We sell undercarriages from a catalogue to builders of small drilling rigs, crushers and work platforms. They ask for a steel tracked side unit, used in pairs under a 4 t machine and ready to weld to their own frame.

1. **Load.** A pair carries 4,000 kg, so each unit carries 2,000 kg. It enters through two cross members that the customer welds to the unit's inboard side. In turns, expect a further 10 kN sideways at the ground.
2. **Ground.** Average pressure no more than 60 kPa, own weight included.
3. **Travel.** 2 km/h at work and at least 3.3 km/h between jobs, with at least 25 kN of pull per unit at work speed.
4. **Supply.** The host gives each unit 55 l/min at 220 bar. Its hoses end in G1/2 (two mains), G3/8 (drain, under 2 bar) and G1/4 (30 bar pilot). No electrics.
5. **Holding.** The machine must stand on a 25 degree slope when the oil pressure fails.
6. **Size.** At most 2,600 mm long at its longest setting and 650 mm high. Nothing may stand outboard of the track, or more than 260 mm inboard of the track's middle.
7. **Mass.** At most 850 kg, for our customers' 1 t hoists.
8. **Site.** Mud, gravel and standing water up to the wheel centres. A stone caught in the track must not break anything.
9. **Wear.** Chain wear of 1.5 per cent must be taken up from outside, by one person with hand tools. Worn running parts must come off without cutting or welding.
10. **Volume and cost.** 300 units a year, at a works cost of no more than 5,500 euros each, bought parts included. Delivered painted.

# The design

## What the loads come to

I estimate the unit at 760 kg. Loaded, it presses on the ground with (2,000 + 760) x 9.81 = 27.1 kN.

The payload enters at the inboard wall, 135 mm off the middle: 20 kN x 0.135 = 2.7 kN m of twist. The side push acts 285 mm below the frame's mid height and adds 2.85 kN m. I size the frame for 5.55 kN m in one section.

## Track width and wheel size

The travel drive ends 140 mm outboard of the middle. A 250 mm shoe would leave it 15 mm proud, so the shoes are 300 wide. With 1,722 mm between wheel axes the pressure is 27.1 / (1.722 x 0.3) = 52 kPa.

The chain has 36 links of 135 pitch. Forty links would use up all of the 2,600 mm with the idler fully out.

With the drive chosen below, the oil supply fixes its speed and torque, so the sprocket settles pull, speed and height together. A bush sits in every second gap.

| Teeth | Pull, kN | Speed, km/h | Height, mm | |
|---|---|---|---|---|
| 19 | 30.8 | 1.9 | 530 | too slow |
| **21** | **27.9** | **2.06** | **572** | chosen |
| 23 | 25.6 | 2.25 | 614 | 2 % spare pull |
| 25 | 23.6 | 2.45 | 657 | too weak, too high |

An odd tooth count also means that each gap works only every second turn.

## Drive: need against supply

25 kN at the 229 mm pitch radius needs 5.7 kN m. A 42 cm³ motor at 220 bar gives 147 N m. Through 51.25:1 that is 7.5 kN m before losses, and I count on 6.4 kN m after them. In its second setting the motor takes 23 cm³ and the track runs at 3.7 km/h.

I buy the drive complete, with motor, two planetary stages, counterbalance valve and spring brake. At 300 a year, gears and valves of our own would not fit the cost aim. The sprocket's plane lies within the span of the drive's main bearings.

The motor is inboard, inside a rolled guard. The 25 mm motor plate is 205 mm high where it meets the end plate. Torque (43 MPa), pull (6) and the pull's offset (118) add up to 167 MPa there, before the guard helps. A caught stone can tighten both runs of the chain to 113 kN together before the grease cylinder's relief valve opens. The plate alone would then see about 425 MPa; with the guard's 130 mm legs welded on as a channel it is about 82.

## A frame that must not twist

| Frame | At 5.55 kN m | |
|---|---|---|
| Folded channel, 10 mm, open below | free torsion: 253 MPa shear, 18 deg/m | over the shear yield of S355, about 205 |
| Channel with a plate above the rollers | – | no room: roller flanges reach z 207, the spring comes down to 204 |
| **Channel shut by a 15 mm plate with roller windows** | shear flow 50 N/mm, 5 MPa in the walls | chosen |

Between the windows lie bridges 111 mm long. Each takes 50 x 243 = 12.1 kN, which bends it at the window's edge with 30 MPa. Mud falls out past the rollers.

The customer's cross members belong at x 445 and 1,003 from the idler axle, over a rib and over the spring's bulkhead.

## Rollers that share their wearing parts

Five bottom rollers carry 4 kN each on average; the front one takes nearly 6, as the payload's middle lies 108 mm ahead of theirs. They stand 243 mm apart, 1.8 pitches, so they cross the chain's joints one after another. At two pitches all five would cross together.

If one roller takes all 20 kN on a stone, its two bronze bushes see 20,000 / (2 x 35 x 32.5) = 9 MPa. Its shaft bends with 10,000 x 57.5 / 4,137 = 139 MPa.

Rollers and idler run in oil behind floating face seals, because mud reaches the axles. All six use the same bush, seal and journal, which serves the cost. The idler is dished to a 20 mm web; a solid disc would add about 37 kg.

## Taking up wear and swallowing stones

A tension screw would stand in the mud. A grease cylinder needs only a hand gun through a window in the wall. The idler moves 45 mm out and 35 mm in.

In reverse the idler carries twice the chain's pull: 66 kN if the drive had no losses. The recoil spring must not give way to that, so its preload is 827 N/mm x 81 mm = 67 kN. After 45 mm more it reaches 104 kN and its stop. On the 60 mm ram that is 370 bar, and the cylinder's 80 mm pilot bore sees 205 MPa of hoop stress.

A rod and nuts hold the spring compressed, so the whole tensioner comes out as one pack. It stays loaded with 67 kN, 190 MPa in the rod's M24 thread, so nuts and ram may be unscrewed only in a guarded press. The model has no warning of that yet; the pack needs one.

## Materials and processes at 300 a year

| Pieces | Material | Process | What it asks of the shape |
|---|---|---|---|
| Beam | S355 | laser, brake | one open channel |
| Plates, ribs, chain guards | S355 | laser, welded | flat outlines |
| Motor guard | S355 | laser, rolled | one strip, one radius |
| Guide rails, port block | S355 | sawn, drilled | bar sizes |
| Carrier caps and washers, spring seats | S355 | turned | round |
| Covers | S235 | laser | flat, bolted |
| Links (10,800 of each hand) | 42CrMo4 | forged, milled | 5 deg draft, stock on rail and pad |
| Shoes (10,800) | 23MnB4 | forged, hardened | drafted ends |
| Sprocket, idler | 42CrMo4 | sand cast, milled | stock on running faces |
| Roller shells, pins | 42CrMo4 | turned, hardened | round |
| Track bushes | 16MnCr5 | turned, case hardened | round |
| Wheel bushes | phosphor bronze | turned | seat and bore in one chucking |
| Idler axle | 42CrMo4 | quenched and tempered, turned | round |
| Shafts, cylinder, gland, ram | C45 | turned | round |
| Roller collars | S355 | forged, milled | draft |
| Slide blocks, yoke | S355 | milled | open faces |

Bought: travel drive, recoil spring, face seals, chain seals, ball bearings for the carrier roller, grease valve, relief valve, hoses and screws.

## Hoses

Two mains, a drain and a pilot hose run from the motor inside its guard, through a window in the end plate, to a port block on the inboard wall. The host connects there.

## Building and servicing it

Weld the frame. Machine the drive's seat in its bracket after welding, then weld the bracket on, and paint. Bolt up the idler's guide rails, rollers, chain guards, drive and sprocket, and connect the hoses. Slide in idler and tensioner, fit the carrier roller, wind the chain on and drive in the master pin. Pump grease until the sag is right.

Each bottom roller hangs on four M12 bolts. The centre guards are bolted too, so the roller between them comes out.

The front guards and the idler's guide rails are bolted because they wear. If one front guard takes the whole side push, 113 mm below the frame, each of its three M12 bolts is pulled with 10,000 x 113 / (3 x 36) = 10.5 kN, against a preload of about 40 kN. If the loaded unit stands on its idler alone, the rail at each side takes 13.5 kN, 23 mm off the wall, which is 311 N m. Three M12 bolts clamp the rail with 120 kN. A rail 15 mm high would lift off the wall at 120 x 15 / 6 = 300 N m; at 30 mm it holds to 600.

## Check against the brief

- **2,000 kg and 10 kN sideways:** met in the closed part of the frame, by calculation; the open fork round the idler and the roller ends are to be tested under side load.
- **Ground pressure:** met, 52 kPa at the estimated mass.
- **Speed and pull:** 3.7 km/h and 27.9 kN are met on paper; the assumed losses are to be tested. 2 km/h isn't shown: 2.06 assumes 5 % leakage in the motor, and above 8 % it is missed. The maker must state the leakage before release; if it is higher, a smaller motor is needed.
- **Supply and ports:** met, with two G1/2, a G3/8 and a G1/4 on the port block, a 220 bar motor, main hoses for 275 bar and no electrics.
- **25 degree slope:** to be tested. The brake must hold 11.4 kN x 0.229 m / 51.25 = 51 N m at the motor.
- **Size:** met. Length, height and inboard reach are 2,333 mm with the idler out, about 572 and 234. Outboard, the chain can shift 2.3 mm on the rollers, which brings the shoes' edge in to 147.7 mm from the middle. An end plate out to 148 would then stand 0.3 mm proud, so it ends at 145. The access cover has M8 bolts without washers, whose heads end at 144.3; M10 bolts on washers would reach 147.4.
- **Mass:** 760 kg is an estimate; to be weighed.
- **Mud and water:** to be tested.
- **Caught stone:** not shown yet, even if the relief valve below opens by 400 bar, and to be tested. The idler axle is the weak piece. At 400 bar the ram pushes with 113 kN, 56.5 kN at each end of the axle. The slide blocks bear on the yoke from 74 to 119 mm off the middle, and the bending axle tilts them inward, so their push lies at 96.5 mm at most, 65 mm from the middle of the bush. That gives up to 56,500 x 65 / 4,137 = 888 MPa, and up to 518 MPa at the 66 kN of reverse. C45's core would yield, so the axle is of 42CrMo4, quenched and tempered to the 940 MPa yield of a 10.9 bolt; a thicker one would no longer share the rollers' bushes and seals. That leaves 6 %, without fatigue or the sharp shoulder 48.3 mm off the middle, which sees 56,500 x 48.2 / 3,185 = 855 MPa before any notch effect. The shoulder needs a radius, and the axle's fatigue must be worked out. The drive's maker must also confirm that its bearings take 113 kN. With slide and spring both on their rear stops, the idler's flange clears the beam's top by only 1 mm. A welded frame's tolerance can use that up, so the fork in the top must be cut deeper.
- **Chain wear:** met, 2 x 45 mm on 4,860 mm is 1.9 %. A 700 bar gun pumped on against the outer stop would load the cylinder to about 390 MPa, past the yield of C45 of this size, so pumping must end when the sag is right. In case it doesn't, a relief valve in the yoke's inboard side opens by itself. It is set to 385 bar, between the 370 bar of full recoil and the 400 bar that the seals are rated for, and vents inside the beam, away from the grease gun's window. Whether the valve keeps to so narrow a band is to be tested, and the spring's order must cap its force on the stop at 108 kN, or full recoil would vent grease.
- **Replaceable running parts:** met for wheels, sprocket, chain, chain guards and guide rails, with bolts, pins and the master pin.
- **Cost:** not costed; bought parts and works time must be added up against the 5,500 euros before release. The bought drive, laser-cut frame and shared roller parts serve it.

The relief valve's test, the spring pack's missing warning and the open points on axle, drive bearings and fork hold up the release, as a break or a burst could hurt someone.

design.py (build123d, millimetres) builds the pieces and their assembly, and ends with product, the parts list, where each made piece names the folder of its shop programs. Its other words: bodies: what moves as one, the first standing still; joins: how the copies of a body hold; joints: a tree, each at 0 in the pose drawn; stops: copies that meet at the end of a range; loops: pins that close a linkage; couples: gears, screws, belts and cables; followers: pushed along until they touch; springs: their two ends; cables: drawn only; order: each copy with the way it comes from, and how far; show: about six seconds of the product at work; part_of: the larger machine; carries: the load of its use; yearly: how many are made in a year; spec: the ratings, loads, sizes and flows of such a product; drives: what moves each axis; tools: tool points with their payload. Part 1 of 4:

FILE: design.py
"""Steel crawler side unit, 4 t class: 36 shoes of 300 on a chain of 135 pitch, with a hydraulic travel drive."""

from functools import cache
from math import acos, asin, atan2, cos, degrees, dist, hypot, pi, radians, sin, tan

from build123d import *


# ---- Layout: x runs from the idler axle to the sprocket, and the drive's cover is at -y
CENTRES = 1722
AXLE_Z = 286
GUIDE_X, ROLLER_PITCH = 1075, 243  # the centre guard straddles the fourth bottom roller; they stand under two chain pitches apart
ROLLER_XS = [GUIDE_X + ROLLER_PITCH * k for k in range(-3, 2)]
CARRIER_X = 867
FORGE_DRAFT, CAST_DRAFT = 5, 2
PAYLOAD = 2000  # kg on each of the host's two units

# ---- Chain: in a link, X runs from bush to pin, Y toward the rail, Z outward from the middle plane
PITCH, LINKS = 135, 36
RAIL, PAD = 40, 34  # rail and shoe pad from the line of the pins
PIN_D, PIN_L, PIN_PRESS, MASTER_PRESS = 22, 126, 0.07, 0.04
BUSH_D, BUSH_BORE, BUSH_L, BUSH_PRESS = 35, 22.5, 84, 0.08
LINK_IN, LINK_SPLIT, LINK_GAP, LINK_OUT, LINK_BOSS = 19, 38, 1.5, 56, 62
LINK_EYE_R, LINK_BOSS_R, LINK_STOCK, LINK_FILLET = 29, 22, 3, 2.5
SEAL_BORE, SEAL_FLOOR = 36, 46  # counterbore of the joint seal
JOINT_SEAL_BORE, JOINT_SEAL_T = 28, 5  # the bush squeezes it by a fifth
JOINT_SEAL_HEEL, JOINT_SEAL_KNEE = 2, 1.5  # widths of its V section on the counterbore's floor and at the fold
JOINT_SEAL_LIP_D, JOINT_SEAL_PRESS = 32.5, 0.3  # its lip bears on the flat of the bush's end
THRUST_RING = (22.2, 27.5, 3.8)  # inside each seal; it leaves the joint 0.2 of end float each way
SPACER_D, SPACER_FROM = SEAL_BORE - 0.3, LINK_SPLIT + 0.5  # fills it at the master joint
BOLT_ROW = 46
SHOE_BOLTS = [((PITCH - BOLT_ROW) / 2, 40), ((PITCH + BOLT_ROW) / 2, 52)]  # along and across: pattern 104 / 80 x 46
SHOE_HOLE, NUT_SEAT, NUT_SEAT_W, NUT_SEAT_H, NUT_SEAT_R = 12.5, -19, 24, 28, 1.5
LINK_WINDOW = [(32, -16, 6), (63, -16, 6), (63, 20, 6), (32, 20, 6)]
LINK_HALF = [(-16, RAIL + LINK_STOCK, 12), (-LINK_EYE_R, 24, 16), (-LINK_EYE_R, -LINK_EYE_R, LINK_EYE_R), (17, -LINK_EYE_R, 12), (27, -PAD - LINK_STOCK, 8),
             (103, -PAD - LINK_STOCK, 5), (103, -16, 5), (72, -16, 6), (72, 20, 6), (94, 20, 5), (94, RAIL + LINK_STOCK, 5)]
LINK_LUG = [(79, -35, 4), (101, -35, 4), (101, -19, 4), (79, -19, 4)]  # widens the pad under the outer bolt
SHOE_W, SHOE_WEB, SHOE_H = 300, 7, 23
LIP_ANGLE, LIP_PLAY, NOTCH_W, NOTCH_X, NOTCH_R = 30, 1.5, 96, 135, 9
PAD_HOLE, PAD_HOLE_Z, MUD_HOLE = 11, 105, 20
WEB_Y, TIP_Y = -PAD - SHOE_WEB, -PAD - SHOE_H
GROUSERS = [(1, TIP_Y, 2), (15, TIP_Y, 3), (23, WEB_Y, 9), (61, WEB_Y, 3), (64, TIP_Y, 2), (71, TIP_Y, 2), (74, WEB_Y, 3), (112, WEB_Y, 5), (115.5, TIP_Y, 2),
            (123.5, TIP_Y, 2), (127, WEB_Y, 4)]
PIN_Z = PAD + SHOE_H  # the lower run's pins above the floor

# ---- Sprocket: every second gap takes a bush
TEETH, TIP_R, SEAT_R, FLANK, TIP_FILLET = 21, 243, 17.6, 32, 6
PITCH_R = PITCH / 2 / sin(2 * pi / TEETH)
SPROCKET_TURN = 11  # a bush stands so far past the bottom
TOOTH_W, SPROCKET_WEB, SPROCKET_WEB_R, SPROCKET_RIM_R = 30, 18, 176, 196
SPROCKET_BORE, SPROCKET_PCD, SPROCKET_BOLTS, SPROCKET_HOLE = 265, 300, 12, 15  # travel drive face: spigot 265, 12 x M14 on 300

# ---- Bearings that idler and bottom rollers share; Z from the wheel's middle plane
JOURNAL_D, JOURNAL_PLAY, JOURNAL_Z = 35, 0.15, 48.3  # the bushes close by 0.06 as they are pressed in
STUB_D, STUB_PLAY, STUB_LEAD_IN, CENTRE_HOLE = 32, 0.04, 0.4, 4
STUB_CORD, STUB_RING_Z = 2, 73  # O-ring between shaft and collar
WHEEL_BORE, BRONZE_PRESS, BRONZE_FROM, BRONZE_FLANGE, BRONZE_FLANGE_T = 42, 0.07, 15, 49, 3
CAVITY_R, CAVITY_FLOOR, SEAL_Z, SEAL_GAP = 34, 45, 57, 1  # the seal's lapped faces meet at SEAL_Z
HUB_Z, CAP_Z, CAP_FLOOR = SEAL_Z - SEAL_GAP, SEAL_Z + SEAL_GAP, 2 * SEAL_Z - CAVITY_FLOOR
SEAL_DEPTH, SEAL_LIP, SEAL_LIP_END, RAMP_FROM, SEAT_RAMP = HUB_Z - CAVITY_FLOOR, 0.6, 1.5, 4, 10  # seat of a toric: a retaining lip, then a ramp
RING_RAMP, RING_L, TORIC_CORD, TORIC_GAP, TORIC_Z = 15, 10, 5.6, 4.4, 7.5  # between the two ramps the toric is squeezed by a fifth
THRUST_R, BOSS_R, BOSS_Z = 22.5, 39, 74
OIL_HOLE, OIL_CROSS, OIL_CROSS_Z, PLUG_D, PLUG_L = 9, 5, 11, 10, 8
SUMP_R, SUMP_Z, OIL_WAY, OIL_WAY_R = 31, 13, 5, 27.5  # 54 cm3 of oil between the bushes; two ways lead it to each thrust face and seal
LOCK_PIN_Z, LOCK_PIN_X = 86, 10  # the pin passes beside the oil hole, and is driven right through to open the wheel
LOCK_SPOT_D, LOCK_SPOT_Y = 8, 6.5  # the spot face on which its hole starts, and the height of that above the shaft's axis
WAIST_D, WAIST_L, WAIST_RAMP = 31, 10, 15  # the shaft is relieved there, so that the collar's O-ring passes clear of the hole's edges
LOCK_D = 6  # nominal diameter: that of the drilled hole
LOCK_L = 40  # length
LOCK_WALL = 1.2  # wall thickness
LOCK_CHAMFER = 1.3  # length of the tapered ends
LOCK_SLOT = 0.72  # slot width, fitted

# ---- Idler
IDLER_R, IDLER_W, IDLER_RIM_R = 178, 88, 163
IDLER_WEB, IDLER_HUB_R = 20, 60
IDLER_FLANGE_R, IDLER_FLANGE_W = 189, 32
AXLE_L = 228
BLOCK_FRONT, BLOCK_REAR, BLOCK_H, BLOCK_OUT, BLOCK_CHAMFER, BLOCK_TAP = -60, 85, 70, 123, 8, 28
BLOCK_RELIEF = 4  # keeps its edges out of the corners between rails and wall

# ---- Bottom roller
ROLLER_R, ROLLER_FLANGE_R, ROLLER_WAIST_R, ROLLER_END, ROLLER_SHAFT_L = 50, 60, 43, 68, 208
ROLLER_Z = PIN_Z + RAIL + ROLLER_R
COLLAR_R, COLLAR_HALF, COLLAR_EAR, COLLAR_BOLT_X, COLLAR_BOLT_Z, M12_HOLE = 27, 62, 22, 44, 89, 13.5
COLLAR_STOCK, COLLAR_SPOT, COLLAR_RUN_OUT = 4, 28, 0.5

# ---- Carrier roller
CARRIER_R, CARRIER_FLANGE_R, CARRIER_WAIST_R, CARRIER_END = 33, 40, 28, 67
CARRIER_Z = AXLE_Z + PITCH_R - RAIL - CARRIER_R
CARRIER_SHAFT_D, CARRIER_MIDDLE_D, CARRIER_BEARING_Z, CARRIER_BORE = 25, 30, 36, 41
BEARING_6005 = (25, 32, 47, 12)  # bore, inner ring, outside, width
CARRIER_SEAT = BEARING_6005[2] - 0.02  # N7, as the outer ring turns
CARRIER_CAP_D, CARRIER_CAP_STEP, CARRIER_CAP_NECK = 58, 77, 46
CARRIER_CAVITY_R, CARRIER_SEAL_Z, CARRIER_SLEEVE_D, CARRIER_RING_Z = 25, 62, 31, 77.5  # its face seals, and the O-ring in each cap
CARRIER_PLUG_D, CARRIER_PLUG_Z, CARRIER_OIL_HOLE, CARRIER_CROSS_Z = 8, 72, 7, 29  # the oil goes in behind the outboard bolt
STAND_Y, STAND_T, STAND_FOOT, STAND_TOP, STAND_RISE = 82, 20, 118, 84, 6
CARRIER_WASHER_D, CARRIER_WASHER_T, CARRIER_TAP = 48, 16, 26
CARRIER_SHIM = (25.1, 35, 1)  # DIN 988, chosen from 0.1 to 2 to suit the welded stands

# ---- Frame
EDGE_BREAK = 0.4  # on the cut edges that a hand or a hose meets
BEAM_W, BEAM_T, BEAM_BEND, BEAM_TOP, BEAM_BOTTOM = 270, 10, 12, 397, 185
NOSE_X, CHIN_X, CHIN_Z, BEAM_END = -79, -33, 235, 1391
FORK_W, FORK_END, FORK_R = 128, 241, 20
SIGHT_X, SIGHT_L, SIGHT_W = 38, 81, 30
COVER_X, COVER_L, COVER_H, COVER_R, COVER_T, COVER_BOLTS, M8_HOLE, M10_HOLE = 225, 155, 112, 38, 4, 128, 9, 11
WINDOW_L, WINDOW_H, WINDOW_R = 108, 80, 25  # a socket reaches the grease valve over the whole stroke
WASHER_M10, WASHER_M12 = (10.5, 20, 2), (13, 24, 2.5)
INSIDE_W = BEAM_W - 2 * BEAM_T
FLANGE_T, FLANGE_IN, FLANGE_OUT = 15, 65, 145  # the bottom plate: thickness, and the half widths of its fork and its outside
FLANGE_FORK_END = 250  # clears the idler with slide and spring on their rear stops
ROLLER_WINDOW_L, ROLLER_WINDOW_W, ROLLER_WINDOW_R = 132, 152, 15  # each roller stands up through the bottom plate
FLANGE_Z = BEAM_BOTTOM - FLANGE_T
NOSE_T = 15
NOSE_HALF = [(FORK_END, 74, 25), (7, 74, 3), (7, 98, 3), (44, 110, 20), (255, 110, 40)]
NOSE_APEX, NOSE_TIP_R = 440, 52
END_T, END_W, END_BOTTOM, END_TOP, END_R = 20, 290, 168, 417, 12  # it stays inside the shoes when the chain shifts
END_WING, HOSE_WINDOW = 234, (148, 214, 140)  # inboard it carries the whole width of the motor guard; the hoses' window: from, to, high
BRACE_L, BRACE_NOSE, BRACE_Z = 120, 12, 84  # two gussets continue the guard's legs to the beam
RAIL_W, RAIL_T, RAIL_FROM, RAIL_TO, RAIL_PLAY = 40, 30, -66, 170, 0.5  # idler guide rails
RAIL_BOLTS = (-36, 44, 124)  # they are bolted on through the walls, as they wear
RIB_XS, RIB_T, RIB_HOLE, RIB_CORNER = (440, 705, 1190), 10, 176, 20
BULKHEAD_T = 25
GUARD_Y, GUARD_T, GUARD_LOW, GUARD_END = 67, 10, 42, 62
GUARD_FROM, GUARD_TO, GUARD_RIB_LOW, FRONT_BOLTS = -22, 274, 88, (20, 121, 222)
GUIDE_L, GUSSET_SPAN, GUSSET_W = 176, 148, 62
GUIDE_NOTCH_R, FOOT_L, FOOT_T, FOOT_BOLT_X = 65, 52, 15, 101  # the centre guard is bolted on, so that its roller can be changed
FOOT_W, GUIDE_TOP = GUARD_T + GUSSET_W, FLANGE_Z - FOOT_T
MOTOR_Y, MOTOR_T, MOTOR_R = 68, 21, 160
MOTOR_PLATE_T, MOTOR_SEAT_D = 25, 290  # the drive's seat is sunk to MOTOR_T after welding
MOTOR_BORE, MOTOR_PCD, MOTOR_BOLTS, MOTOR_HOLE = 210, 250, 12, 17.5  # travel drive face: spigot 210, 12 x M16 on 250
HOOP_R, HOOP_T, HOOP_W, HOOP_LEAN = 142, 10, 130, 11  # motor guard
MOTOR_FRONT = BEAM_END + END_T - CENTRES
HOOP_LEG = (-MOTOR_FRONT - (HOOP_R + HOOP_T) * sin(radians(HOOP_LEAN))) / cos(radians(HOOP_LEAN))
LUG_W, LUG_L, LUG_T, LUG_BOLT_R, LUG_ANGLES = 28, 34, 15, 122, (-90, 0, 90)
LID_T, LID_R, LID_FRONT = 3, 149, -150  # it stays inside the guard's rim
PORT_BLOCK_X, PORT_BLOCK = 1130, (50, 90, 178)  # where the host's hoses come on
PORT_HEIGHTS, PORT_SINK, PORT_BELOW = (26, -26, 73, -73), 1, 6  # from the axle, with room for a spanner round each nut
PORT_SPOTS = {"Main": 34, "Drain": 28, "Pilot": 25}  # spot faces to ISO 1179-1

# ---- Tensioner, along x
TENSION_IN, TENSION_OUT, RECOIL = 35, 45, 45
YOKE_FRONT, YOKE_BACK, YOKE_H, YOKE_FOOT, YOKE_OUT, YOKE_ARM, YOKE_CORNER = 194, 260, 60, 25, 119, (56, 84), 14
YOKE_BOLT_Y, YOKE_BOLT_Z, YOKE_SPOT = 103, 17, 21
CYLINDER_D, CYLINDER_BORE, CYLINDER_HEAD = 96, 70, 16
SPIGOT_D, SPIGOT_PITCH, SPIGOT_L, SPIGOT_TAP = 30, 1.5, 18, 23  # the cylinder is screwed into the yoke, up to its shoulder
SPIGOT_CORD, SPIGOT_SEAT, SPIGOT_SEAT_L, SPIGOT_LEAD_IN = 2.5, 31.5, 4, 0.5  # an O-ring in the thread's relief seals in a counterbore
SPIGOT_RING_Z = -2 * SPIGOT_CORD / 3
HOOK_HOLE = 8  # in the cylinder's head, for a hook spanner DIN 1810 B 95-100
PISTON_HEAD, PISTON_D, PISTON_FIT, PISTON_PLAY, PISTON_GROOVE, BAND_T, BAND_Z = 18, 60, 0.06, 0.4, 8, 1.5, 5  # a ram: grease lies on both sides of its head
GLAND_Z = CYLINDER_HEAD + TENSION_IN + TENSION_OUT + PISTON_HEAD
GLAND_PILOT, GLAND_PILOT_L, GLAND_THREAD, GLAND_RELIEF, GLAND_IN, GLAND_L = 80, 22, (84, 2), 4, 44, 53
GLAND_SEAL_Z, GLAND_BAND_Z, GLAND_CORD, GLAND_RING_Z = 24, 35, 3, 16  # U-cup and band lie behind the pilot, so that the ram stops on a solid nose
BACK_UP_BORE, BACK_UP_T, SCARF_ANGLE, SCARF_GAP = 75.2, 1.4, 30, 0.3  # back-up ring behind the gland's O-ring
ROD_SEAL, WIPER = (70, 7.3), (68, 7)  # outside and height
CYLINDER_L = GLAND_Z + GLAND_IN
VALVE_X, VALVE_SEAT, VALVE_SPOT, VALVE_THREAD, VALVE_TAP, GREASE_HOLE, RELIEF_HOLE = COVER_X + (TENSION_OUT - TENSION_IN) / 2, 82, 23, (14, 1.5), 20, 8, 6
VALVE_STUD, VALVE_SEAL, VALVE_SEAL_LIP = 16, (17.33, 22, 1.5), (14.7, 0.22)  # bonded seal M14: steel ring; bore and stand-out of its lip
PISTON_X = YOKE_BACK + CYLINDER_HEAD + TENSION_IN
PISTON_L = GLAND_Z + GLAND_L - CYLINDER_HEAD + 6
SPANNER_HOLE, SPANNER_DEPTH, PISTON_SPANNER_R, GLAND_SPANNER_R = 6, 6, 20, 41  # a pin spanner screws piston and gland home
SEAT_D, SEAT_T, SEAT_BOSS_D, SEAT_BOSS, SEAT_HOLE, SEAT_PILOT_D, SEAT_PILOT = 164, 18, 70, 12, 24.5, 90, 17
# One preset coil of 827 N/mm. Its preload, 67 kN, is above twice the drive's peak pull; on the stop it gives 104 kN, at 730 MPa and 370 bar of grease
SPRING_D, SPRING_WIRE, SPRING_COILS, SPRING_FREE, SPRING_L = 164, 36, 9.5, 556, 475
SPRING_X = PISTON_X + PISTON_L + SEAT_BOSS + SEAT_T
BULKHEAD_X = SPRING_X + SPRING_L + SEAT_T
ROD_D, ROD_BODY_D, ROD_IN, ROD_TAIL, ROD_THREADS = 24, 36, 32, 40, (42, 110)
PISTON_TAP = ROD_IN + 10
HOST_XS = (RIB_XS[0] + RIB_T / 2, BULKHEAD_X + BULKHEAD_T / 2)  # the host's cross members are welded to the inboard wall here, over a rib and the bulkhead

# ---- Travel drive; Z is outward from the sprocket's middle plane
DRUM_D, DRUM_Z, DRIVE_COVER_T, COVER_SCREWS, COVER_PCD, COVER_NOTCH, DRIVE_PLUG_R = 250, 124, 16, 12, 232, 9, 64
STAGE_1 = dict(module=2, sun=12, planet=45, ring=102, planets=3, z=96, width=20)
STAGE_2 = dict(module=2.75, sun=16, planet=28, ring=72, planets=4, z=47, width=34)
RATIO = (1 + STAGE_1["ring"] / STAGE_1["sun"]) * (1 + STAGE_2["ring"] / STAGE_2["sun"]) - 1
MOTOR_PISTONS, BARREL_PCD, MOTOR_PISTON_D, SWASH, SWASH_Z, SLIPPER_H = 9, 68, 17, 17, -12, 12  # 42 cm3 a turn
BARREL_R, BARREL_FRONT, MOTOR_FLOOR, MOTOR_ROOM_R = 50, -50, 14, 62
SHIFT_R, SHIFT_D, SHIFT_L, SWASH_TIP, PIVOTS = 44, 16, 18, 7.5, [(-41, -16), (41, -16)]  # tipped on its second facet, the motor takes 23 cm3
BRAKE_Z, BRAKE_R, BRAKE_LOBE_R, BRAKE_DISC_T, BRAKE_SPRINGS, BRAKE_SPRING_R, BRAKE_SPRING_L = -96, 68, 4, 2.5, 8, 62, 18
BRAKE_BORES, BRAKE_CORD, BRAKE_LIFT = [(73, -104), (79, -117)], 2.5, 2  # radius and floor of the piston's two bores; the oil works on the step
BRAKE_RINGS = [(r, z - 6.5) for r, z in BRAKE_BORES]
MAIN_BEARING, MAIN_BEARING_Z = (160, 200, 20), (-16, 10)
RING_NUT_Z = MAIN_BEARING_Z[1] + MAIN_BEARING[2]
POST_D, CARRIER_PIN_D, NEEDLE = 35, 22, 4
VALVE_FACE, VALVE_FLANGE, VALVE_BLOCK = -130, 22, (130, 140, 60)
VALVE_BACK = VALVE_FACE - VALVE_FLANGE - VALVE_BLOCK[2]
VALVE_SCREWS = [(88 * cos(radians(a)), 88 * sin(radians(a))) for a in (25, 70, 152, 180, 208, 290, 335)]
SPOOL_D, SPOOL_L, SPOOL_X, SPOOL_Z, SPOOL_GROOVE, SPOOL_MOTOR_Y = 24, 84, 28, -174, (7, 24), 32
CHECK_X, CHECK_D, CHECK_SEAT_Z, CHECK_HOLE, CHECK_BALL, CHECK_ROOF, GALLERY_Z = -35, 12, -160, 7, 10, -141, -149
CHECK_BALL_Z = CHECK_SEAT_Z + (CHECK_BALL ** 2 - CHECK_HOLE ** 2) ** 0.5 / 2
SPEED_D, SPEED_SPOOL, SPEED_PORTS, SPEED_PLUG_L = 10, (-10, 30), (4, 12, 20), 10  # x of the speed spool's ends, and of its drain, shift and supply ports
FEED_D, FEED_R = 4, 88  # the ways to brake and shift piston cross into the housing at this radius
DOWEL_D, DOWEL_L, DOWELS = 6, 14, [(0, 44), (0, -44), (60, 25), (-60, -25)]  # two for the valve plate, two for the brake piston
DRIVE_SEAL_Z, DRIVE_CAVITY_R = -46, 112
PORT_THREADS = {"Main": (20.96, 1.814, 14, 10), "Drain": (16.66, 1.337, 12, 8), "Pilot": (13.16, 1.337, 12, 5)}  # G1/2, G3/8, G1/4: thread, pitch, stud, oil way
PORTS = [("Main", 170, 18), ("Main", 170, -18), ("Drain", 170, 51), ("Pilot", 198, 0)]  # y, and height from the axle
SPARE_DRAIN = ("Drain", 170, -51)

# ---- Hoses DN12, DN10 and DN6, with a swivel nut at each end
HOSES = {"Main": dict(d=22.2, flats=27, nut=21, ferrule=27.9, end=62), "Drain": dict(d=19, flats=22, nut=19, ferrule=24.5, end=58),
         "Pilot": dict(d=15, flats=19, nut=18, ferrule=20.1, end=53)}
ADAPTER_HEXAGON, NUT_GAP = 10, 2
HOSE_BOWS = {"Main": 28, "Drain": 28, "Pilot": 0}  # 2% of slack or more, in bends of more than 180

# ---- Standard parts
HEXAGON = {8: (13, 5.3, 6.8), 10: (16, 6.4, 8.4), 12: (18, 7.5, 10.8), 14: (21, 8.8, 12.8), 24: (36, 15, 21.5)}  # across flats, head, nut
TRACK_NUT = (19, 11)  # square, across flats and high
TRACK_BOLT_HEAD = 11


# ======== Sketches that several pieces use ========
def outline(corners):
    """A closed outline through corners (x, y), or (x, y, radius) where one is rounded."""
    runs = []
    for before, here, after in zip(corners[-1:] + corners[:-1], corners, corners[1:] + corners[:1]):
        at, radius = Vector(*here[:2]), here[2] if len(here) > 2 else 0
        back, on = (Vector(*before[:2]) - at).normalized(), (Vector(*after[:2]) - at).normalized()
        half = radians(back.get_angle(on)) / 2
        crown = at + (back + on).normalized() * (radius / sin(half) - radius) if radius else None
        runs.append((at + back * (radius / tan(half)), crown, at + on * (radius / tan(half))))
    with BuildSketch() as sketch:
        with BuildLine():
            for (start, crown, end), following in zip(runs, runs[1:] + runs[:1]):
                if crown is not None:
                    ThreePointArc(start, crown, end)
                if (following[0] - end).length > 1e-6:
                    Line(end, following[0])
        make_face()
    face = sketch.sketch.face()
    return face if face.normal_at().Z > 0 else -face


def section(corners):
    """The half section (radius, z) of a round piece."""
    return Plane.XZ * outline(corners)


def mirrored(half, axis=1):
    """The corners of one half, followed by those of the other."""
    return half + [tuple(-v if k == axis else v for k, v in enumerate(corner)) for corner in reversed(half)]


def ring(inside, outside, z0, z1, edge=0):
    """The half section of a ring between two radii, with its outer edges chamfered."""
    rim = [(outside - edge, z0), (outside, z0 + edge), (outside, z1 - edge), (outside - edge, z1)] if edge else [(outside, z0), (outside, z1)]
    return section([(inside, z0), *rim, (inside, z1)])


def o_ring_groove(face_r, z, cord, way, back_up=0):
    """The half section of a groove that squeezes a cord by a fifth; way is 1 in a bore and -1 on a shaft. A back-up ring widens it toward +Z."""
    return ring(*sorted((face_r - way, face_r + way * 0.8 * cord)), z - 2 * cord / 3, z + 2 * cord / 3 + back_up)


def toric_seat(cavity_r, faces, way):
    """The seat of half a face seal, from mouth to floor: lead-in, retaining lip, ramp. The lapped faces meet at z = faces, and the floor lies toward way."""
    corners = [(0, 0), (SEAL_LIP, SEAL_LIP), (SEAL_LIP, SEAL_LIP_END), (0, RAMP_FROM - 1), (0, RAMP_FROM),
               ((SEAL_DEPTH - RAMP_FROM) * tan(radians(SEAT_RAMP)), SEAL_DEPTH)]
    return [(cavity_r - inward, faces + way * (SEAL_GAP + depth)) for inward, depth in corners]


def polar(radius, angle):
    return radius * cos(radians(angle)), radius * sin(radians(angle))


def gear(module, teeth, thinner=0.15, addendum=0.9, dedendum=1.2):
    """Involute teeth of 25 degrees, the first on +X; each flank is one arc."""
    pitch_r, pressure = module * teeth / 2, radians(25)
    base, root, tip = pitch_r * cos(pressure), pitch_r - dedendum * module, pitch_r + addendum * module
    involute = lambda a: tan(a) - a
    half = lambda r: degrees((pi * module / 2 - thinner) / (2 * pitch_r) + involute(pressure) - involute(acos(min(base / r, 1))))
    with BuildSketch() as sketch:
        with BuildLine():
            for k in range(teeth):
                a = 360 * k / teeth
                rise, fall = ([polar(r, a + side * half(r)) for r in (root, pitch_r, tip)] for side in (-1, 1))
                ThreePointArc(*rise)
                Line(rise[2], fall[2])
                ThreePointArc(*reversed(fall))
                Line(fall[0], polar(root, a + 360 / teeth - half(root)))
        make_face()
    return sketch.sketch


# ======== Chain ========
LINK_BOSS_SECTION = [(0, LINK_OUT - 1), (LINK_BOSS_R + 3, LINK_OUT - 1), (LINK_BOSS_R + 3, LINK_OUT), (LINK_BOSS_R, LINK_OUT, LINK_FILLET),
                     (LINK_BOSS_R - 1, LINK_BOSS, LINK_FILLET), (0, LINK_BOSS)]


def link_forging():
    """The left link as it leaves the dies: a bush end inside, the same outline turned round as the pin end outside."""
    outer_face = LINK_SPLIT + LINK_GAP
    inner = outline(LINK_HALF) - outline(LINK_WINDOW)
    outer = outline([(PITCH - x, y, r) for x, y, r in LINK_HALF]) - outline([(PITCH - x, y, r) for x, y, r in LINK_WINDOW])
    with BuildPart() as forging:
        extrude(Pos(Z=LINK_SPLIT) * -inner.face(), LINK_SPLIT - LINK_IN, taper=FORGE_DRAFT)
        extrude(Pos(Z=outer_face) * outer.face(), LINK_OUT - outer_face, taper=FORGE_DRAFT)
        for half, side in ((outer, Align.MAX), (inner, Align.MIN)):  # the parting steps by the gap between two links
            with BuildSketch(Plane.XY.offset(LINK_SPLIT)):
                add(half)
                with Locations((PITCH / 2, 0)):
                    Rectangle(PITCH, PITCH, align=(side, Align.CENTER), mode=Mode.INTERSECT)
            extrude(amount=LINK_GAP)
        revolve(Pos(PITCH, 0) * section(LINK_BOSS_SECTION), Axis((PITCH, 0, 0), (0, 0, 1)))
        extrude(Pos(Z=LINK_OUT) * outline(LINK_LUG), LINK_BOSS - LINK_OUT, taper=FORGE_DRAFT)
    return forging.part


@cache
def make_left_link():
    with BuildPart() as link:
        add(link_forging())
        split(bisect_by=Plane.XZ.offset(-RAIL), keep=Keep.TOP)
        split(bisect_by=Plane.XZ.offset(PAD), keep=Keep.BOTTOM)
        Hole(BUSH_D / 2)
        with Locations((PITCH, 0)):
            Hole(PIN_D / 2)
            Cylinder(SEAL_BORE / 2, 2 * SEAL_FLOOR, mode=Mode.SUBTRACT)
        with BuildSketch():  # broached seats keep the square nuts from turning
            with Locations(*[(x, NUT_SEAT + NUT_SEAT_H / 2) for x, _ in SHOE_BOLTS]):
                RectangleRounded(NUT_SEAT_W, NUT_SEAT_H, NUT_SEAT_R)
        extrude(amount=2 * LINK_BOSS, mode=Mode.SUBTRACT)
        with BuildSketch(Plane.XZ.offset(PAD)):
            with Locations(*SHOE_BOLTS):
                Circle(SHOE_HOLE / 2)
        extrude(amount=-(PAD + NUT_SEAT + 1), mode=Mode.SUBTRACT)
    return link.part


def make_right_link():
    with BuildPart() as link:
        add(mirror(make_left_link(), Plane.XY, mode=Mode.PRIVATE))
    return link.part


def shoe_underside():
    """From heel to lip: the heel is hollowed about the bush and the lip curls about the pin, so that each shoe overlaps the next."""
    heel_r = PAD + SHOE_WEB + LIP_PLAY
    heel_turn = degrees(acos(PAD / heel_r))
    lip = lambda r, a: (PITCH + r * sin(radians(a)), -r * cos(radians(a)))
    with BuildLine() as line:
        ThreePointArc(polar(heel_r, -91), polar(heel_r, heel_turn / 2 - 90), polar(heel_r, heel_turn - 90))
        Line(polar(heel_r, heel_turn - 90), lip(PAD, 0))
        ThreePointArc(lip(PAD, 0), lip(PAD, LIP_ANGLE / 2), lip(PAD, LIP_ANGLE))
        Line(lip(PAD, LIP_ANGLE), lip(-WEB_Y, LIP_ANGLE))
    return line.edges(), polar(heel_r, -91), [lip(-WEB_Y, a) for a in (LIP_ANGLE, LIP_ANGLE / 2, 0)]


def shoe_forging():
    """The triple-grouser section, with drafted ends; it has its full width at the lip's tip."""
    underside, heel, lip = shoe_underside()
    widest = -PAD * cos(radians(LIP_ANGLE))
    with BuildPart() as forging:
        with BuildSketch() as profile:
            with BuildLine():
                add(underside)
                ThreePointArc(*lip)
                Polyline(lip[2], *[corner[:2] for corner in reversed(GROUSERS)], heel)
            make_face()
            for x, y, radius in GROUSERS:
                fillet(profile.vertices().sort_by_distance((x, y, 0))[0], radius)
        extrude(amount=SHOE_W, both=True)
        for side in (1, -1):
            split(bisect_by=Plane((0, widest, side * SHOE_W / 2), z_dir=(0, -sin(radians(FORGE_DRAFT)), side * cos(radians(FORGE_DRAFT)))), keep=Keep.BOTTOM)
    return forging.part


SHOE_HOLES = [(x, z, d) for x, across in SHOE_BOLTS for z, d in ((-PAD_HOLE_Z, PAD_HOLE), (-across, SHOE_HOLE), (0, MUD_HOLE), (across, SHOE_HOLE),
        (PAD_HOLE_Z, PAD_HOLE))]
SHOE_NOTCH = [(NOTCH_X, -NOTCH_W / 2, NOTCH_R), (NOTCH_X + 40, -NOTCH_W / 2), (NOTCH_X + 40, NOTCH_W / 2), (NOTCH_X, NOTCH_W / 2, NOTCH_R)]


def make_shoe():
    with BuildPart() as shoe:
        add(shoe_forging())
        with BuildSketch(Plane.XZ):
            for x, z, d in SHOE_HOLES:
                with Locations((x, z)):
                    Circle(d / 2)
            add(outline(SHOE_NOTCH))  # clears the next pair of links
        extrude(amount=-TIP_Y, mode=Mode.SUBTRACT)
    return shoe.part


def make_track_pin(press=PIN_PRESS):
    with BuildPart() as pin:
        revolve(ring(0, (PIN_D + press) / 2, -PIN_L / 2, PIN_L / 2, 1.5), Axis.Z)
    return pin.part


def make_master_pin():
    """A lighter press fit, so that it can be driven out."""
    return make_track_pin(MASTER_PRESS)


def make_track_bush(length=BUSH_L):
    with BuildPart() as bush:
        revolve(ring(BUSH_BORE / 2, (BUSH_D + BUSH_PRESS) / 2, -length / 2, length / 2, 1), Axis.Z)
    return bush.part


def make_master_bush():
    """It ends flush with its links, so that the chain's two ends slide together."""
    return make_track_bush(2 * LINK_SPLIT)


def make_master_spacer():
    with BuildPart() as spacer:
        revolve(ring(BUSH_BORE / 2, SPACER_D / 2, SPACER_FROM, SEAL_FLOOR, 0.5), Axis.Z)
    return spacer.part


def make_joint_seal():
    """A V section, folded as it sits, with its lip drawn into the end of the bush; it keeps the joint's grease in."""
    inside, outside, tip = JOINT_SEAL_BORE / 2, SEAL_BORE / 2, JOINT_SEAL_LIP_D / 2
    knee, face = (SEAL_FLOOR + BUSH_L / 2) / 2, BUSH_L / 2 - JOINT_SEAL_PRESS
    with BuildPart() as seal:
        revolve(section([(inside, knee), (outside - JOINT_SEAL_HEEL, SEAL_FLOOR), (outside, SEAL_FLOOR), (outside, SEAL_FLOOR - JOINT_SEAL_HEEL / 2),
                         (inside + JOINT_SEAL_KNEE, knee), (tip, face), (tip - JOINT_SEAL_KNEE / 2, face)]), Axis.Z)
    return seal.part


def make_track_bolt():
    """Its hexagon head is domed against wear."""
    with BuildPart() as bolt:
        with BuildSketch():
            RegularPolygon(HEXAGON[12][0] / 2, 6, major_radius=False)
        extrude(amount=TRACK_BOLT_HEAD)
        revolve(section([(0, 0), (11, 0), (11, TRACK_BOLT_HEAD - 5), (4, TRACK_BOLT_HEAD, 12), (0, TRACK_BOLT_HEAD)]), Axis.Z, mode=Mode.INTERSECT)
        Cylinder(12 / 2, 35, align=(Align.CENTER, Align.CENTER, Align.MAX))
    return bolt.part


def make_track_nut():
    with BuildPart() as nut:
        Box(TRACK_NUT[0], TRACK_NUT[0], TRACK_NUT[1], align=(Align.CENTER, Align.CENTER, Align.MIN))
        Hole(12 / 2)
    return nut.part


# ======== Sprocket ========
def sprocket_outline(stock=0):
    """21 teeth: a round seat for the bush between two straight flanks."""
    apex = PITCH_R - (SEAT_R - stock) / sin(radians(FLANK))
    tip = TIP_R + stock
    spread = FLANK - degrees(asin(apex * sin(radians(FLANK)) / tip))
    corners = []
    for k in range(TEETH):
        a = SPROCKET_TURN - 90 + 360 * k / TEETH
        corners += [(*polar(tip, a - spread), TIP_FILLET + stock), (*polar(apex, a), SEAT_R - stock), (*polar(tip, a + spread), TIP_FILLET + stock)]
    return outline(corners)


def make_sprocket():
    with BuildPart() as sprocket:
        revolve(section(mirrored([(SPROCKET_BORE / 2, SPROCKET_WEB / 2), (SPROCKET_WEB_R, SPROCKET_WEB / 2), (SPROCKET_RIM_R, TOOTH_W / 2),
                                  (TIP_R + 5, TOOTH_W / 2)])), Axis.Z)
        extrude(sprocket_outline(), TOOTH_W, both=True, mode=Mode.INTERSECT)
        with PolarLocations(SPROCKET_PCD / 2, SPROCKET_BOLTS):
            Hole(SPROCKET_HOLE / 2)
    return sprocket.part


# ======== Idler and bottom rollers ========
WHEEL_SEAT = toric_seat(CAVITY_R, SEAL_Z, -1)
WHEEL_INSIDE = [*WHEEL_SEAT, (WHEEL_BORE / 2 + 1, CAVITY_FLOOR), (WHEEL_BORE / 2, CAVITY_FLOOR - 1)]
IDLER_SUMP = [(WHEEL_BORE / 2, SUMP_Z), (SUMP_R, SUMP_Z, 4)]
IDLER_DISH = [(IDLER_RIM_R, IDLER_W / 2), (IDLER_RIM_R - 4, IDLER_WEB / 2, 8), (IDLER_HUB_R + 5, IDLER_WEB / 2, 10), (IDLER_HUB_R, HUB_Z)]
ROLLER_OUTSIDE = [(ROLLER_WAIST_R, 10), (ROLLER_R, 17), (ROLLER_R, LINK_OUT + 2), (ROLLER_FLANGE_R, LINK_OUT + 5), (ROLLER_FLANGE_R, ROLLER_END - 2),
                  (ROLLER_FLANGE_R - 2, ROLLER_END)]
ROLLER_INSIDE = [(BOSS_R + 1, ROLLER_END), (BOSS_R + 1, HUB_Z), *WHEEL_INSIDE]
BRONZE_OUTSIDE = [((WHEEL_BORE + BRONZE_PRESS) / 2 - 0.5, BRONZE_FROM), ((WHEEL_BORE + BRONZE_PRESS) / 2, BRONZE_FROM + 1.5),
                  ((WHEEL_BORE + BRONZE_PRESS) / 2, CAVITY_FLOOR),
                  (BRONZE_FLANGE / 2, CAVITY_FLOOR), (BRONZE_FLANGE / 2, CAVITY_FLOOR + BRONZE_FLANGE_T)]
BRONZE_INSIDE = [(JOURNAL_D / 2 + 0.5, CAVITY_FLOOR + BRONZE_FLANGE_T), (JOURNAL_D / 2, CAVITY_FLOOR + BRONZE_FLANGE_T - 0.5), (JOURNAL_D / 2, BRONZE_FROM)]


def make_idler():
    rim = [(IDLER_FLANGE_R, IDLER_FLANGE_W / 2 - 2), (IDLER_FLANGE_R - 2, IDLER_FLANGE_W / 2), (IDLER_R, IDLER_FLANGE_W / 2), (IDLER_R, IDLER_W / 2)]
    with BuildPart() as idler:
        revolve(section(mirrored(rim + IDLER_DISH + WHEEL_INSIDE + IDLER_SUMP)), Axis.Z)
        with PolarLocations(OIL_WAY_R, 2):
            Hole(OIL_WAY / 2)
    return idler.part


def make_roller_shell():
    with BuildPart() as shell:
        revolve(section(mirrored(ROLLER_OUTSIDE + ROLLER_INSIDE)), Axis.Z)
        revolve(ring(0, SUMP_R, -SUMP_Z, SUMP_Z), Axis.Z, mode=Mode.SUBTRACT)
        with PolarLocations(OIL_WAY_R, 2):
            Hole(OIL_WAY / 2)
    return shell.part


def make_bronze_bush():
    with BuildPart() as bush:
        revolve(section(BRONZE_OUTSIDE + BRONZE_INSIDE), Axis.Z)
    return bush.part


def shaft_profile(length):
    stub = (STUB_D - STUB_PLAY) / 2
    return [((JOURNAL_D - JOURNAL_PLAY) / 2, JOURNAL_Z - 0.3), ((JOURNAL_D - JOURNAL_PLAY) / 2 - 0.3, JOURNAL_Z), (stub, JOURNAL_Z), (stub, length / 2 - 2),
            (stub - 1, length / 2)]


def waist_profile():
    """The relief over a lock pin's hole, from the shaft's end inward; both ramps run out above the stub."""
    low, high = WAIST_D / 2, STUB_D / 2 + 0.5
    run = (high - low) / tan(radians(WAIST_RAMP))
    return [(r, LOCK_PIN_Z + z) for r, z in mirrored([(high, WAIST_L / 2 + run), (low, WAIST_L / 2)])]


def lock_holes(far_pin):
    """x and z of a shaft's two lock pins."""
    return [(LOCK_PIN_X, LOCK_PIN_Z), (far_pin * LOCK_PIN_X, -LOCK_PIN_Z)]


def wheel_shaft(length, far_pin):
    """A fixed shaft: the oil goes in at the plugged end and out between the bushes; far_pin is the side of the other end's pin."""
    with BuildPart() as shaft:
        revolve(section(mirrored(shaft_profile(length) + [(0, length / 2)])), Axis.Z)
        for end in (1, -1):
            revolve(section([(r, end * z) for r, z in waist_profile()]), Axis.Z, mode=Mode.SUBTRACT)
        revolve(section([(0, length / 2), (PLUG_D / 2, length / 2), (PLUG_D / 2, length / 2 - PLUG_L - 2), (OIL_HOLE / 2, length / 2 - PLUG_L - 2),
                         (OIL_HOLE / 2, OIL_CROSS_Z - 2), (0, OIL_CROSS_Z - 2)]), Axis.Z, mode=Mode.SUBTRACT)
        revolve(section([(0, -length / 2), (CENTRE_HOLE * tan(radians(30)), -length / 2), (0, CENTRE_HOLE - length / 2)]), Axis.Z, mode=Mode.SUBTRACT)
        with BuildSketch(Plane.XZ):
            with Locations((0, OIL_CROSS_Z + 1)):
                Circle(OIL_CROSS / 2)
        extrude(amount=-JOURNAL_D, mode=Mode.SUBTRACT)
        with BuildSketch(Plane.XZ.offset(-LOCK_SPOT_Y)):
            with Locations(*lock_holes(far_pin)):
                Circle(LOCK_SPOT_D / 2)
        extrude(amount=-STUB_D / 2, mode=Mode.SUBTRACT)
        with Locations(*[Plane.XZ * Pos(x, z) for x, z in lock_holes(far_pin)]):
            Hole(LOCK_D / 2)
    return shaft.part


def make_roller_shaft():
    return wheel_shaft(ROLLER_SHAFT_L, -1)


def make_idler_axle():
    return wheel_shaft(AXLE_L, 1)


CAP_SEAT = toric_seat(CAVITY_R, SEAL_Z, 1)


def seal_boss():
    """The round end of a collar or slide block: thrust hub, and the seat for one half of the face seal."""
    return section([(0, JOURNAL_Z), (THRUST_R, JOURNAL_Z), (THRUST_R, CAP_FLOOR), *CAP_SEAT[::-1], (BOSS_R, CAP_Z), (BOSS_R, BOSS_Z), (0, BOSS_Z)])


def stub_bore():
    """It slides onto the shaft, with an O-ring between them."""
    return section([(0, JOURNAL_Z), (STUB_D / 2 + STUB_LEAD_IN, JOURNAL_Z), (STUB_D / 2, JOURNAL_Z + STUB_LEAD_IN), (STUB_D / 2, BLOCK_OUT),
                    (0, BLOCK_OUT)]) + o_ring_groove(STUB_D / 2, STUB_RING_Z, STUB_CORD, 1)


COLLAR_TOP = FLANGE_Z - ROLLER_Z


def collar_body():
    """As forged, with stock on the face for the frame and under the ears."""
    ear = COLLAR_TOP - COLLAR_EAR - COLLAR_STOCK
    half = [(COLLAR_HALF, COLLAR_TOP + COLLAR_STOCK, 4), (COLLAR_HALF, ear, 5), (COLLAR_R, ear, 3), (COLLAR_R, -COLLAR_R, 18)]
    with BuildPart() as body:
        extrude(Pos(Z=BOSS_Z) * outline(mirrored(half, 0)[::-1]), ROLLER_SHAFT_L / 2 - BOSS_Z, taper=FORGE_DRAFT)
    return body.part


def make_roller_collar():
    with BuildPart() as collar:
        add(collar_body())
        revolve(seal_boss(), Axis.Z)
        with Locations((0, COLLAR_TOP, BOSS_Z - COLLAR_RUN_OUT)):  # the face that bears on the frame
            Box(3 * COLLAR_HALF, BOSS_R, ROLLER_SHAFT_L, align=(Align.CENTER, Align.MIN, Align.MIN), mode=Mode.SUBTRACT)
        revolve(stub_bore(), Axis.Z, mode=Mode.SUBTRACT)
        for d, depth in ((M12_HOLE, -COLLAR_EAR), (COLLAR_SPOT, COLLAR_R)):
            with BuildSketch(Plane.XZ.offset(COLLAR_EAR - COLLAR_TOP)):
                with Locations((COLLAR_BOLT_X, COLLAR_BOLT_Z), (-COLLAR_BOLT_X, COLLAR_BOLT_Z)):
                    Circle(d / 2)
            extrude(amount=depth, mode=Mode.SUBTRACT)
        with Locations(Plane.XZ * Pos(LOCK_PIN_X, LOCK_PIN_Z)):
            Hole(LOCK_D / 2)
    return collar.part


BLOCK_OUTLINE = mirrored([(BLOCK_FRONT, BLOCK_H / 2 - BLOCK_CHAMFER), (BLOCK_FRONT + BLOCK_CHAMFER, BLOCK_H / 2), (BLOCK_REAR - 2, BLOCK_H / 2),
                          (BLOCK_REAR, BLOCK_H / 2 - 2)])


def make_slide_block():
    with BuildPart() as block:
        revolve(seal_boss(), Axis.Z)
        extrude(Pos(Z=BOSS_Z) * outline(BLOCK_OUTLINE), BLOCK_OUT - BOSS_Z)
        for side in (1, -1):
            split(bisect_by=Plane((0, side * BLOCK_H / 2, BLOCK_OUT - BLOCK_RELIEF), z_dir=(0, side, 1)), keep=Keep.BOTTOM)
        revolve(stub_bore(), Axis.Z, mode=Mode.SUBTRACT)
        with BuildSketch(Plane.YZ.offset(BLOCK_REAR)):
            with Locations((YOKE_BOLT_Z, YOKE_BOLT_Y), (-YOKE_BOLT_Z, YOKE_BOLT_Y)):
                Circle(12 / 2)
        extrude(amount=-BLOCK_TAP, mode=Mode.SUBTRACT)
        with Locations(Plane.XZ * Pos(LOCK_PIN_X, LOCK_PIN_Z)):
            Hole(LOCK_D / 2)
    return block.part


def toric_r(cavity_r):
    """The toric lies midway between the ramps of seat and ring."""
    return cavity_r - (TORIC_Z - SEAL_GAP - RAMP_FROM) * tan(radians(SEAT_RAMP)) - TORIC_GAP / 2


def make_seal_ring(cavity_r=CAVITY_R):
    """Half of a floating face seal: the lapped face on z = 0, the ramp toward +Z."""
    ramp = [(toric_r(cavity_r) - TORIC_GAP / 2 + (TORIC_Z - z) * tan(radians(RING_RAMP)), z) for z in (3, RING_L)]
    with BuildPart() as seal:
        revolve(section([(cavity_r - 9, 1), (cavity_r - 4.5, 0), (cavity_r - 2, 0), (cavity_r - 2, 2), *ramp, (cavity_r - 9, RING_L)]), Axis.Z)
    return seal.part


def make_seal_toric(cavity_r=CAVITY_R):
    """At its free size, drawn into both ramps. Wedged between them it presses the lapped faces together, and rolls to follow float and wear."""
    with BuildPart() as toric:
        with Locations((0, 0, TORIC_Z)):
            Torus(toric_r(cavity_r), TORIC_CORD / 2)
    return toric.part


# ======== Carrier roller ========
CARRIER_OUTSIDE = [(CARRIER_WAIST_R, 12), (CARRIER_R, 17), (CARRIER_R, LINK_OUT + 2), (CARRIER_FLANGE_R, LINK_OUT + 5), (CARRIER_FLANGE_R, CARRIER_END - 1.5),
                   (CARRIER_FLANGE_R - 1.5, CARRIER_END)]
CARRIER_SHELL_SEAT, CARRIER_CAP_SEAT = (toric_seat(CARRIER_CAVITY_R, CARRIER_SEAL_Z, way) for way in (-1, 1))

CARRIER_INSIDE = [(CARRIER_CAP_D / 2 + 1, CARRIER_END), (CARRIER_CAP_D / 2 + 1, CARRIER_SEAL_Z - SEAL_GAP), *CARRIER_SHELL_SEAT,
                  (CARRIER_SEAT / 2, CARRIER_SHELL_SEAT[-1][1] - 1), (CARRIER_SEAT / 2, CARRIER_BEARING_Z - 0.1), (CARRIER_BORE / 2, CARRIER_BEARING_Z - 0.1)]
CARRIER_SHAFT_END, CARRIER_CAP_END = STAND_Y + STAND_T - 1, STAND_Y - CARRIER_SHIM[2]
CARRIER_SHAFT = [(CARRIER_MIDDLE_D / 2, CARRIER_BEARING_Z), (CARRIER_SHAFT_D / 2, CARRIER_BEARING_Z), (CARRIER_SHAFT_D / 2, CARRIER_SHAFT_END - 1),
                 (CARRIER_SHAFT_D / 2 - 1, CARRIER_SHAFT_END)]
CARRIER_CAP = [(CARRIER_CAP_D / 2, CARRIER_SEAL_Z + SEAL_GAP), (CARRIER_CAP_D / 2, CARRIER_CAP_STEP - 1), (CARRIER_CAP_D / 2 - 1, CARRIER_CAP_STEP),
               (CARRIER_CAP_NECK / 2, CARRIER_CAP_STEP), (CARRIER_CAP_NECK / 2, CARRIER_CAP_END - 1), (CARRIER_CAP_NECK / 2 - 1, CARRIER_CAP_END)]
CARRIER_CAP_BORE = 25.1
CARRIER_SLEEVE = (CARRIER_BEARING_Z + BEARING_6005[3], CARRIER_CAP_SEAT[-1][1])


def make_carrier_shell():
    with BuildPart() as shell:
        revolve(section(mirrored(CARRIER_OUTSIDE + CARRIER_INSIDE)), Axis.Z)
    return shell.part


def make_carrier_shaft():
    """The oil goes in at one end and out between the bearings, which pass it on to the face seals."""
    floor = CARRIER_SHAFT_END - CARRIER_TAP
    with BuildPart() as shaft:
        revolve(section(mirrored(CARRIER_SHAFT + [(12 / 2, CARRIER_SHAFT_END), (12 / 2, floor), (0, floor)])), Axis.Z)
        with Locations((0, 0, floor)):
            CounterBoreHole(CARRIER_OIL_HOLE / 2, CARRIER_PLUG_D / 2, floor - CARRIER_PLUG_Z + PLUG_L + 2, floor - CARRIER_CROSS_Z + OIL_CROSS / 2)
        with BuildSketch(Plane.XZ):
            with Locations((0, CARRIER_CROSS_Z)):
                Circle(OIL_CROSS / 2)
        extrude(amount=-CARRIER_MIDDLE_D, mode=Mode.SUBTRACT)
    return shaft.part


def make_carrier_cap():
    with BuildPart() as cap:
        revolve(section(CARRIER_CAP + [(CARRIER_CAP_BORE / 2, CARRIER_CAP_END), (CARRIER_CAP_BORE / 2, CARRIER_SLEEVE[1]), *CARRIER_CAP_SEAT[::-1]]), Axis.Z)
        revolve(o_ring_groove(CARRIER_SHAFT_D / 2, CARRIER_RING_Z, STUB_CORD, 1), Axis.Z, mode=Mode.SUBTRACT)
    return cap.part


def make_carrier_sleeve():
    """It holds the cap off the bearing, and so sets the face seal's working length."""
    with BuildPart() as sleeve:
        revolve(ring(CARRIER_CAP_BORE / 2, CARRIER_SLEEVE_D / 2, *CARRIER_SLEEVE), Axis.Z)
    return sleeve.part


def make_carrier_washer():
    with BuildPart() as washer:
        revolve(ring(M12_HOLE / 2, CARRIER_WASHER_D / 2, 0, CARRIER_WASHER_T, 1.5), Axis.Z)
    return washer.part


# ======== Tensioner ========
def yoke_outline(stock=0):
    """Two arms round the idler; feet and back are cut with stock."""
    foot = BLOCK_REAR + YOKE_FOOT + 1
    return outline(mirrored([(YOKE_FRONT, YOKE_ARM[0], 14), (BLOCK_REAR - stock, YOKE_ARM[0]), (BLOCK_REAR - stock, YOKE_OUT), (foot, YOKE_OUT, 4),
                             (foot, YOKE_ARM[1], 6),
                             (YOKE_BACK - YOKE_CORNER, YOKE_ARM[1], 6), (YOKE_BACK + stock, YOKE_ARM[1] - YOKE_CORNER - stock)]))


def make_yoke():
    """The grease goes from the valve in its side to the floor of the cylinder's seat; a relief valve stands opposite."""
    with BuildPart() as yoke:
        extrude(yoke_outline(), YOKE_H / 2, both=True)
        with Locations(Plane.YZ.offset(YOKE_BACK)):
            CounterSinkHole(SPIGOT_SEAT / 2, SPIGOT_SEAT / 2 + SPIGOT_LEAD_IN, SPIGOT_SEAT_L, counter_sink_angle=90)
            Hole(SPIGOT_D / 2, SPIGOT_TAP)
            Hole(GREASE_HOLE / 2, YOKE_BACK - VALVE_X + GREASE_HOLE / 2)
        for side, way in ((-1, GREASE_HOLE), (1, RELIEF_HOLE)):  # the grease valve is outboard, the relief valve inboard
            for d, depth in ((VALVE_SPOT, -5), (VALVE_THREAD[0], VALVE_TAP), (way, VALVE_SEAT)):  # spot face, M14 x 1.5 and passage
                with BuildSketch(Plane((VALVE_X, side * VALVE_SEAT, 0), z_dir=(0, -side, 0))):
                    Circle(d / 2)
                extrude(amount=depth, mode=Mode.SUBTRACT)
        with BuildSketch(Plane.YZ.offset(BLOCK_REAR)):
            with GridLocations(2 * YOKE_BOLT_Y, 2 * YOKE_BOLT_Z, 2, 2):
                Circle(M12_HOLE / 2)
        extrude(amount=YOKE_FOOT + 5, mode=Mode.SUBTRACT)
        with BuildSketch(Plane.YZ.offset(BLOCK_REAR + YOKE_FOOT)):
            with GridLocations(2 * YOKE_BOLT_Y, 2 * YOKE_BOLT_Z, 2, 2):
                Circle(YOKE_SPOT / 2)
        extrude(amount=5, mode=Mode.SUBTRACT)
    return yoke.part


CYLINDER_OUTSIDE = [(SPIGOT_D / 2 - 1, -SPIGOT_L), (SPIGOT_D / 2, 1 - SPIGOT_L), (SPIGOT_D / 2, 0),
                    (CYLINDER_D / 2 - 1, 0), (CYLINDER_D / 2, 1), (CYLINDER_D / 2, CYLINDER_L - 1), (CYLINDER_D / 2 - 1, CYLINDER_L)]
CYLINDER_INSIDE = [(GLAND_THREAD[0] / 2, CYLINDER_L), (GLAND_THREAD[0] / 2, GLAND_Z + GLAND_PILOT_L), (GLAND_PILOT / 2 + 0.7, GLAND_Z + GLAND_PILOT_L),
                   (GLAND_PILOT / 2, GLAND_Z + GLAND_PILOT_L - 2), (GLAND_PILOT / 2, GLAND_Z - 0.5), (CYLINDER_BORE / 2 + 1, GLAND_Z - 0.5),
                   (CYLINDER_BORE / 2, GLAND_Z - 2.5), (CYLINDER_BORE / 2, CYLINDER_HEAD)]
CYLINDER_RELIEF = (GLAND_THREAD[0] / 2 + 0.25, GLAND_Z + GLAND_PILOT_L, GLAND_Z + GLAND_PILOT_L + GLAND_RELIEF)  # radius, from, to


def make_grease_cylinder():
    with BuildPart() as cylinder:
        revolve(section([(GREASE_HOLE / 2, -SPIGOT_L), *CYLINDER_OUTSIDE, *CYLINDER_INSIDE, (GREASE_HOLE / 2, CYLINDER_HEAD)]), Axis.Z)
        revolve(ring(0, *CYLINDER_RELIEF), Axis.Z, mode=Mode.SUBTRACT)
        revolve(o_ring_groove(SPIGOT_SEAT / 2, SPIGOT_RING_Z, SPIGOT_CORD, -1), Axis.Z, mode=Mode.SUBTRACT)
        with Locations(Plane((CYLINDER_D / 2, 0, CYLINDER_HEAD / 2), z_dir=(1, 0, 0))):
            Hole(HOOK_HOLE / 2, SPANNER_DEPTH)
    return cylinder.part


GLAND_OUTSIDE = [(GLAND_PILOT / 2 - 1, 0), (GLAND_PILOT / 2 - 0.04, 2), (GLAND_PILOT / 2 - 0.04, GLAND_PILOT_L + 1), (GLAND_THREAD[0] / 2, GLAND_PILOT_L + 3),
                 (GLAND_THREAD[0] / 2, GLAND_IN), (CYLINDER_D / 2, GLAND_IN), (CYLINDER_D / 2, GLAND_L - 1), (CYLINDER_D / 2 - 1, GLAND_L)]
GLAND_INSIDE = [(WIPER[0] / 2 + 0.5, GLAND_L), (WIPER[0] / 2, GLAND_L - 0.5), (WIPER[0] / 2, GLAND_L - WIPER[1]),
                ((PISTON_D + PISTON_PLAY / 2) / 2, GLAND_L - WIPER[1]), ((PISTON_D + PISTON_PLAY / 2) / 2, 0)]
GLAND_GROOVES = [(GLAND_SEAL_Z, ROD_SEAL[0]), (GLAND_BAND_Z, PISTON_D + 2 * BAND_T)]  # from the nose, and root: U-cup, guide band
GLAND_NECK = GLAND_THREAD[0] - 1.5 * GLAND_THREAD[1]
BACK_UP_Z = GLAND_RING_Z + 2 * GLAND_CORD / 3  # on the side away from the grease


def make_gland():
    """It shuts the cylinder's mouth with a U-cup, a guide band and a wiper, all on the chromed ram; its nose ends the stroke."""
    with BuildPart() as gland:
        revolve(section(GLAND_OUTSIDE + GLAND_INSIDE), Axis.Z)
        for z, root in GLAND_GROOVES:
            revolve(ring(0, root / 2, z, z + PISTON_GROOVE), Axis.Z, mode=Mode.SUBTRACT)
        revolve(ring(GLAND_NECK / 2, CYLINDER_D, GLAND_IN - GLAND_RELIEF, GLAND_IN), Axis.Z, mode=Mode.SUBTRACT)
        revolve(o_ring_groove(GLAND_PILOT / 2, GLAND_RING_Z, GLAND_CORD, -1, BACK_UP_T), Axis.Z, mode=Mode.SUBTRACT)
        with Locations((GLAND_SPANNER_R, 0, GLAND_L), (-GLAND_SPANNER_R, 0, GLAND_L)):
            Hole(SPANNER_HOLE / 2, SPANNER_DEPTH)
    return gland.part


PISTON_OUTSIDE = [((CYLINDER_BORE - PISTON_PLAY) / 2 - 1, 0), ((CYLINDER_BORE - PISTON_PLAY) / 2, 2), ((CYLINDER_BORE - PISTON_PLAY) / 2, PISTON_HEAD),
                  ((PISTON_D - PISTON_FIT) / 2, PISTON_HEAD), ((PISTON_D - PISTON_FIT) / 2, PISTON_L - 4), (PISTON_D / 2 - 1.5, PISTON_L)]


def make_piston():
    with BuildPart() as piston:
        revolve(section([(0, 0), *PISTON_OUTSIDE, (ROD_D / 2, PISTON_L), (ROD_D / 2, PISTON_L - PISTON_TAP), (0, PISTON_L - PISTON_TAP)]), Axis.Z)
        revolve(ring(CYLINDER_BORE / 2 - BAND_T, CYLINDER_BORE, BAND_Z, BAND_Z + PISTON_GROOVE), Axis.Z, mode=Mode.SUBTRACT)
        with BuildSketch():
            with PolarLocations(PISTON_SPANNER_R, 2):
                Circle(SPANNER_HOLE / 2)
        extrude(amount=SPANNER_DEPTH, mode=Mode.SUBTRACT)
    return piston.part


SEAT_OUTSIDE = [(SEAT_BOSS_D / 2 - 5, -SEAT_T - SEAT_BOSS), (SEAT_BOSS_D / 2, 5 - SEAT_T - SEAT_BOSS), (SEAT_BOSS_D / 2, -SEAT_T), (SEAT_D / 2 - 2, -SEAT_T),
                (SEAT_D / 2, 2 - SEAT_T), (SEAT_D / 2, -2), (SEAT_D / 2 - 2, 0), (SEAT_PILOT_D / 2, 0), (SEAT_PILOT_D / 2, SEAT_PILOT - 3),
                (SEAT_PILOT_D / 2 - 3, SEAT_PILOT)]


def make_spring_seat():
    """The pilot centres the coil; the boss finds the hole of the bulkhead."""
    with BuildPart() as seat:
        revolve(section([(SEAT_HOLE / 2, -SEAT_T - SEAT_BOSS), *SEAT_OUTSIDE, (SEAT_HOLE / 2, SEAT_PILOT)]), Axis.Z)
    return seat.part


ROD_ENDS = (-SEAT_T - SEAT_BOSS - ROD_IN, SPRING_L + SEAT_T + SEAT_BOSS + ROD_TAIL)
ROD_SHOULDERS = (SEAT_PILOT, SPRING_L - SEAT_PILOT - RECOIL)  # the one clamps the front seat, the other ends the recoil
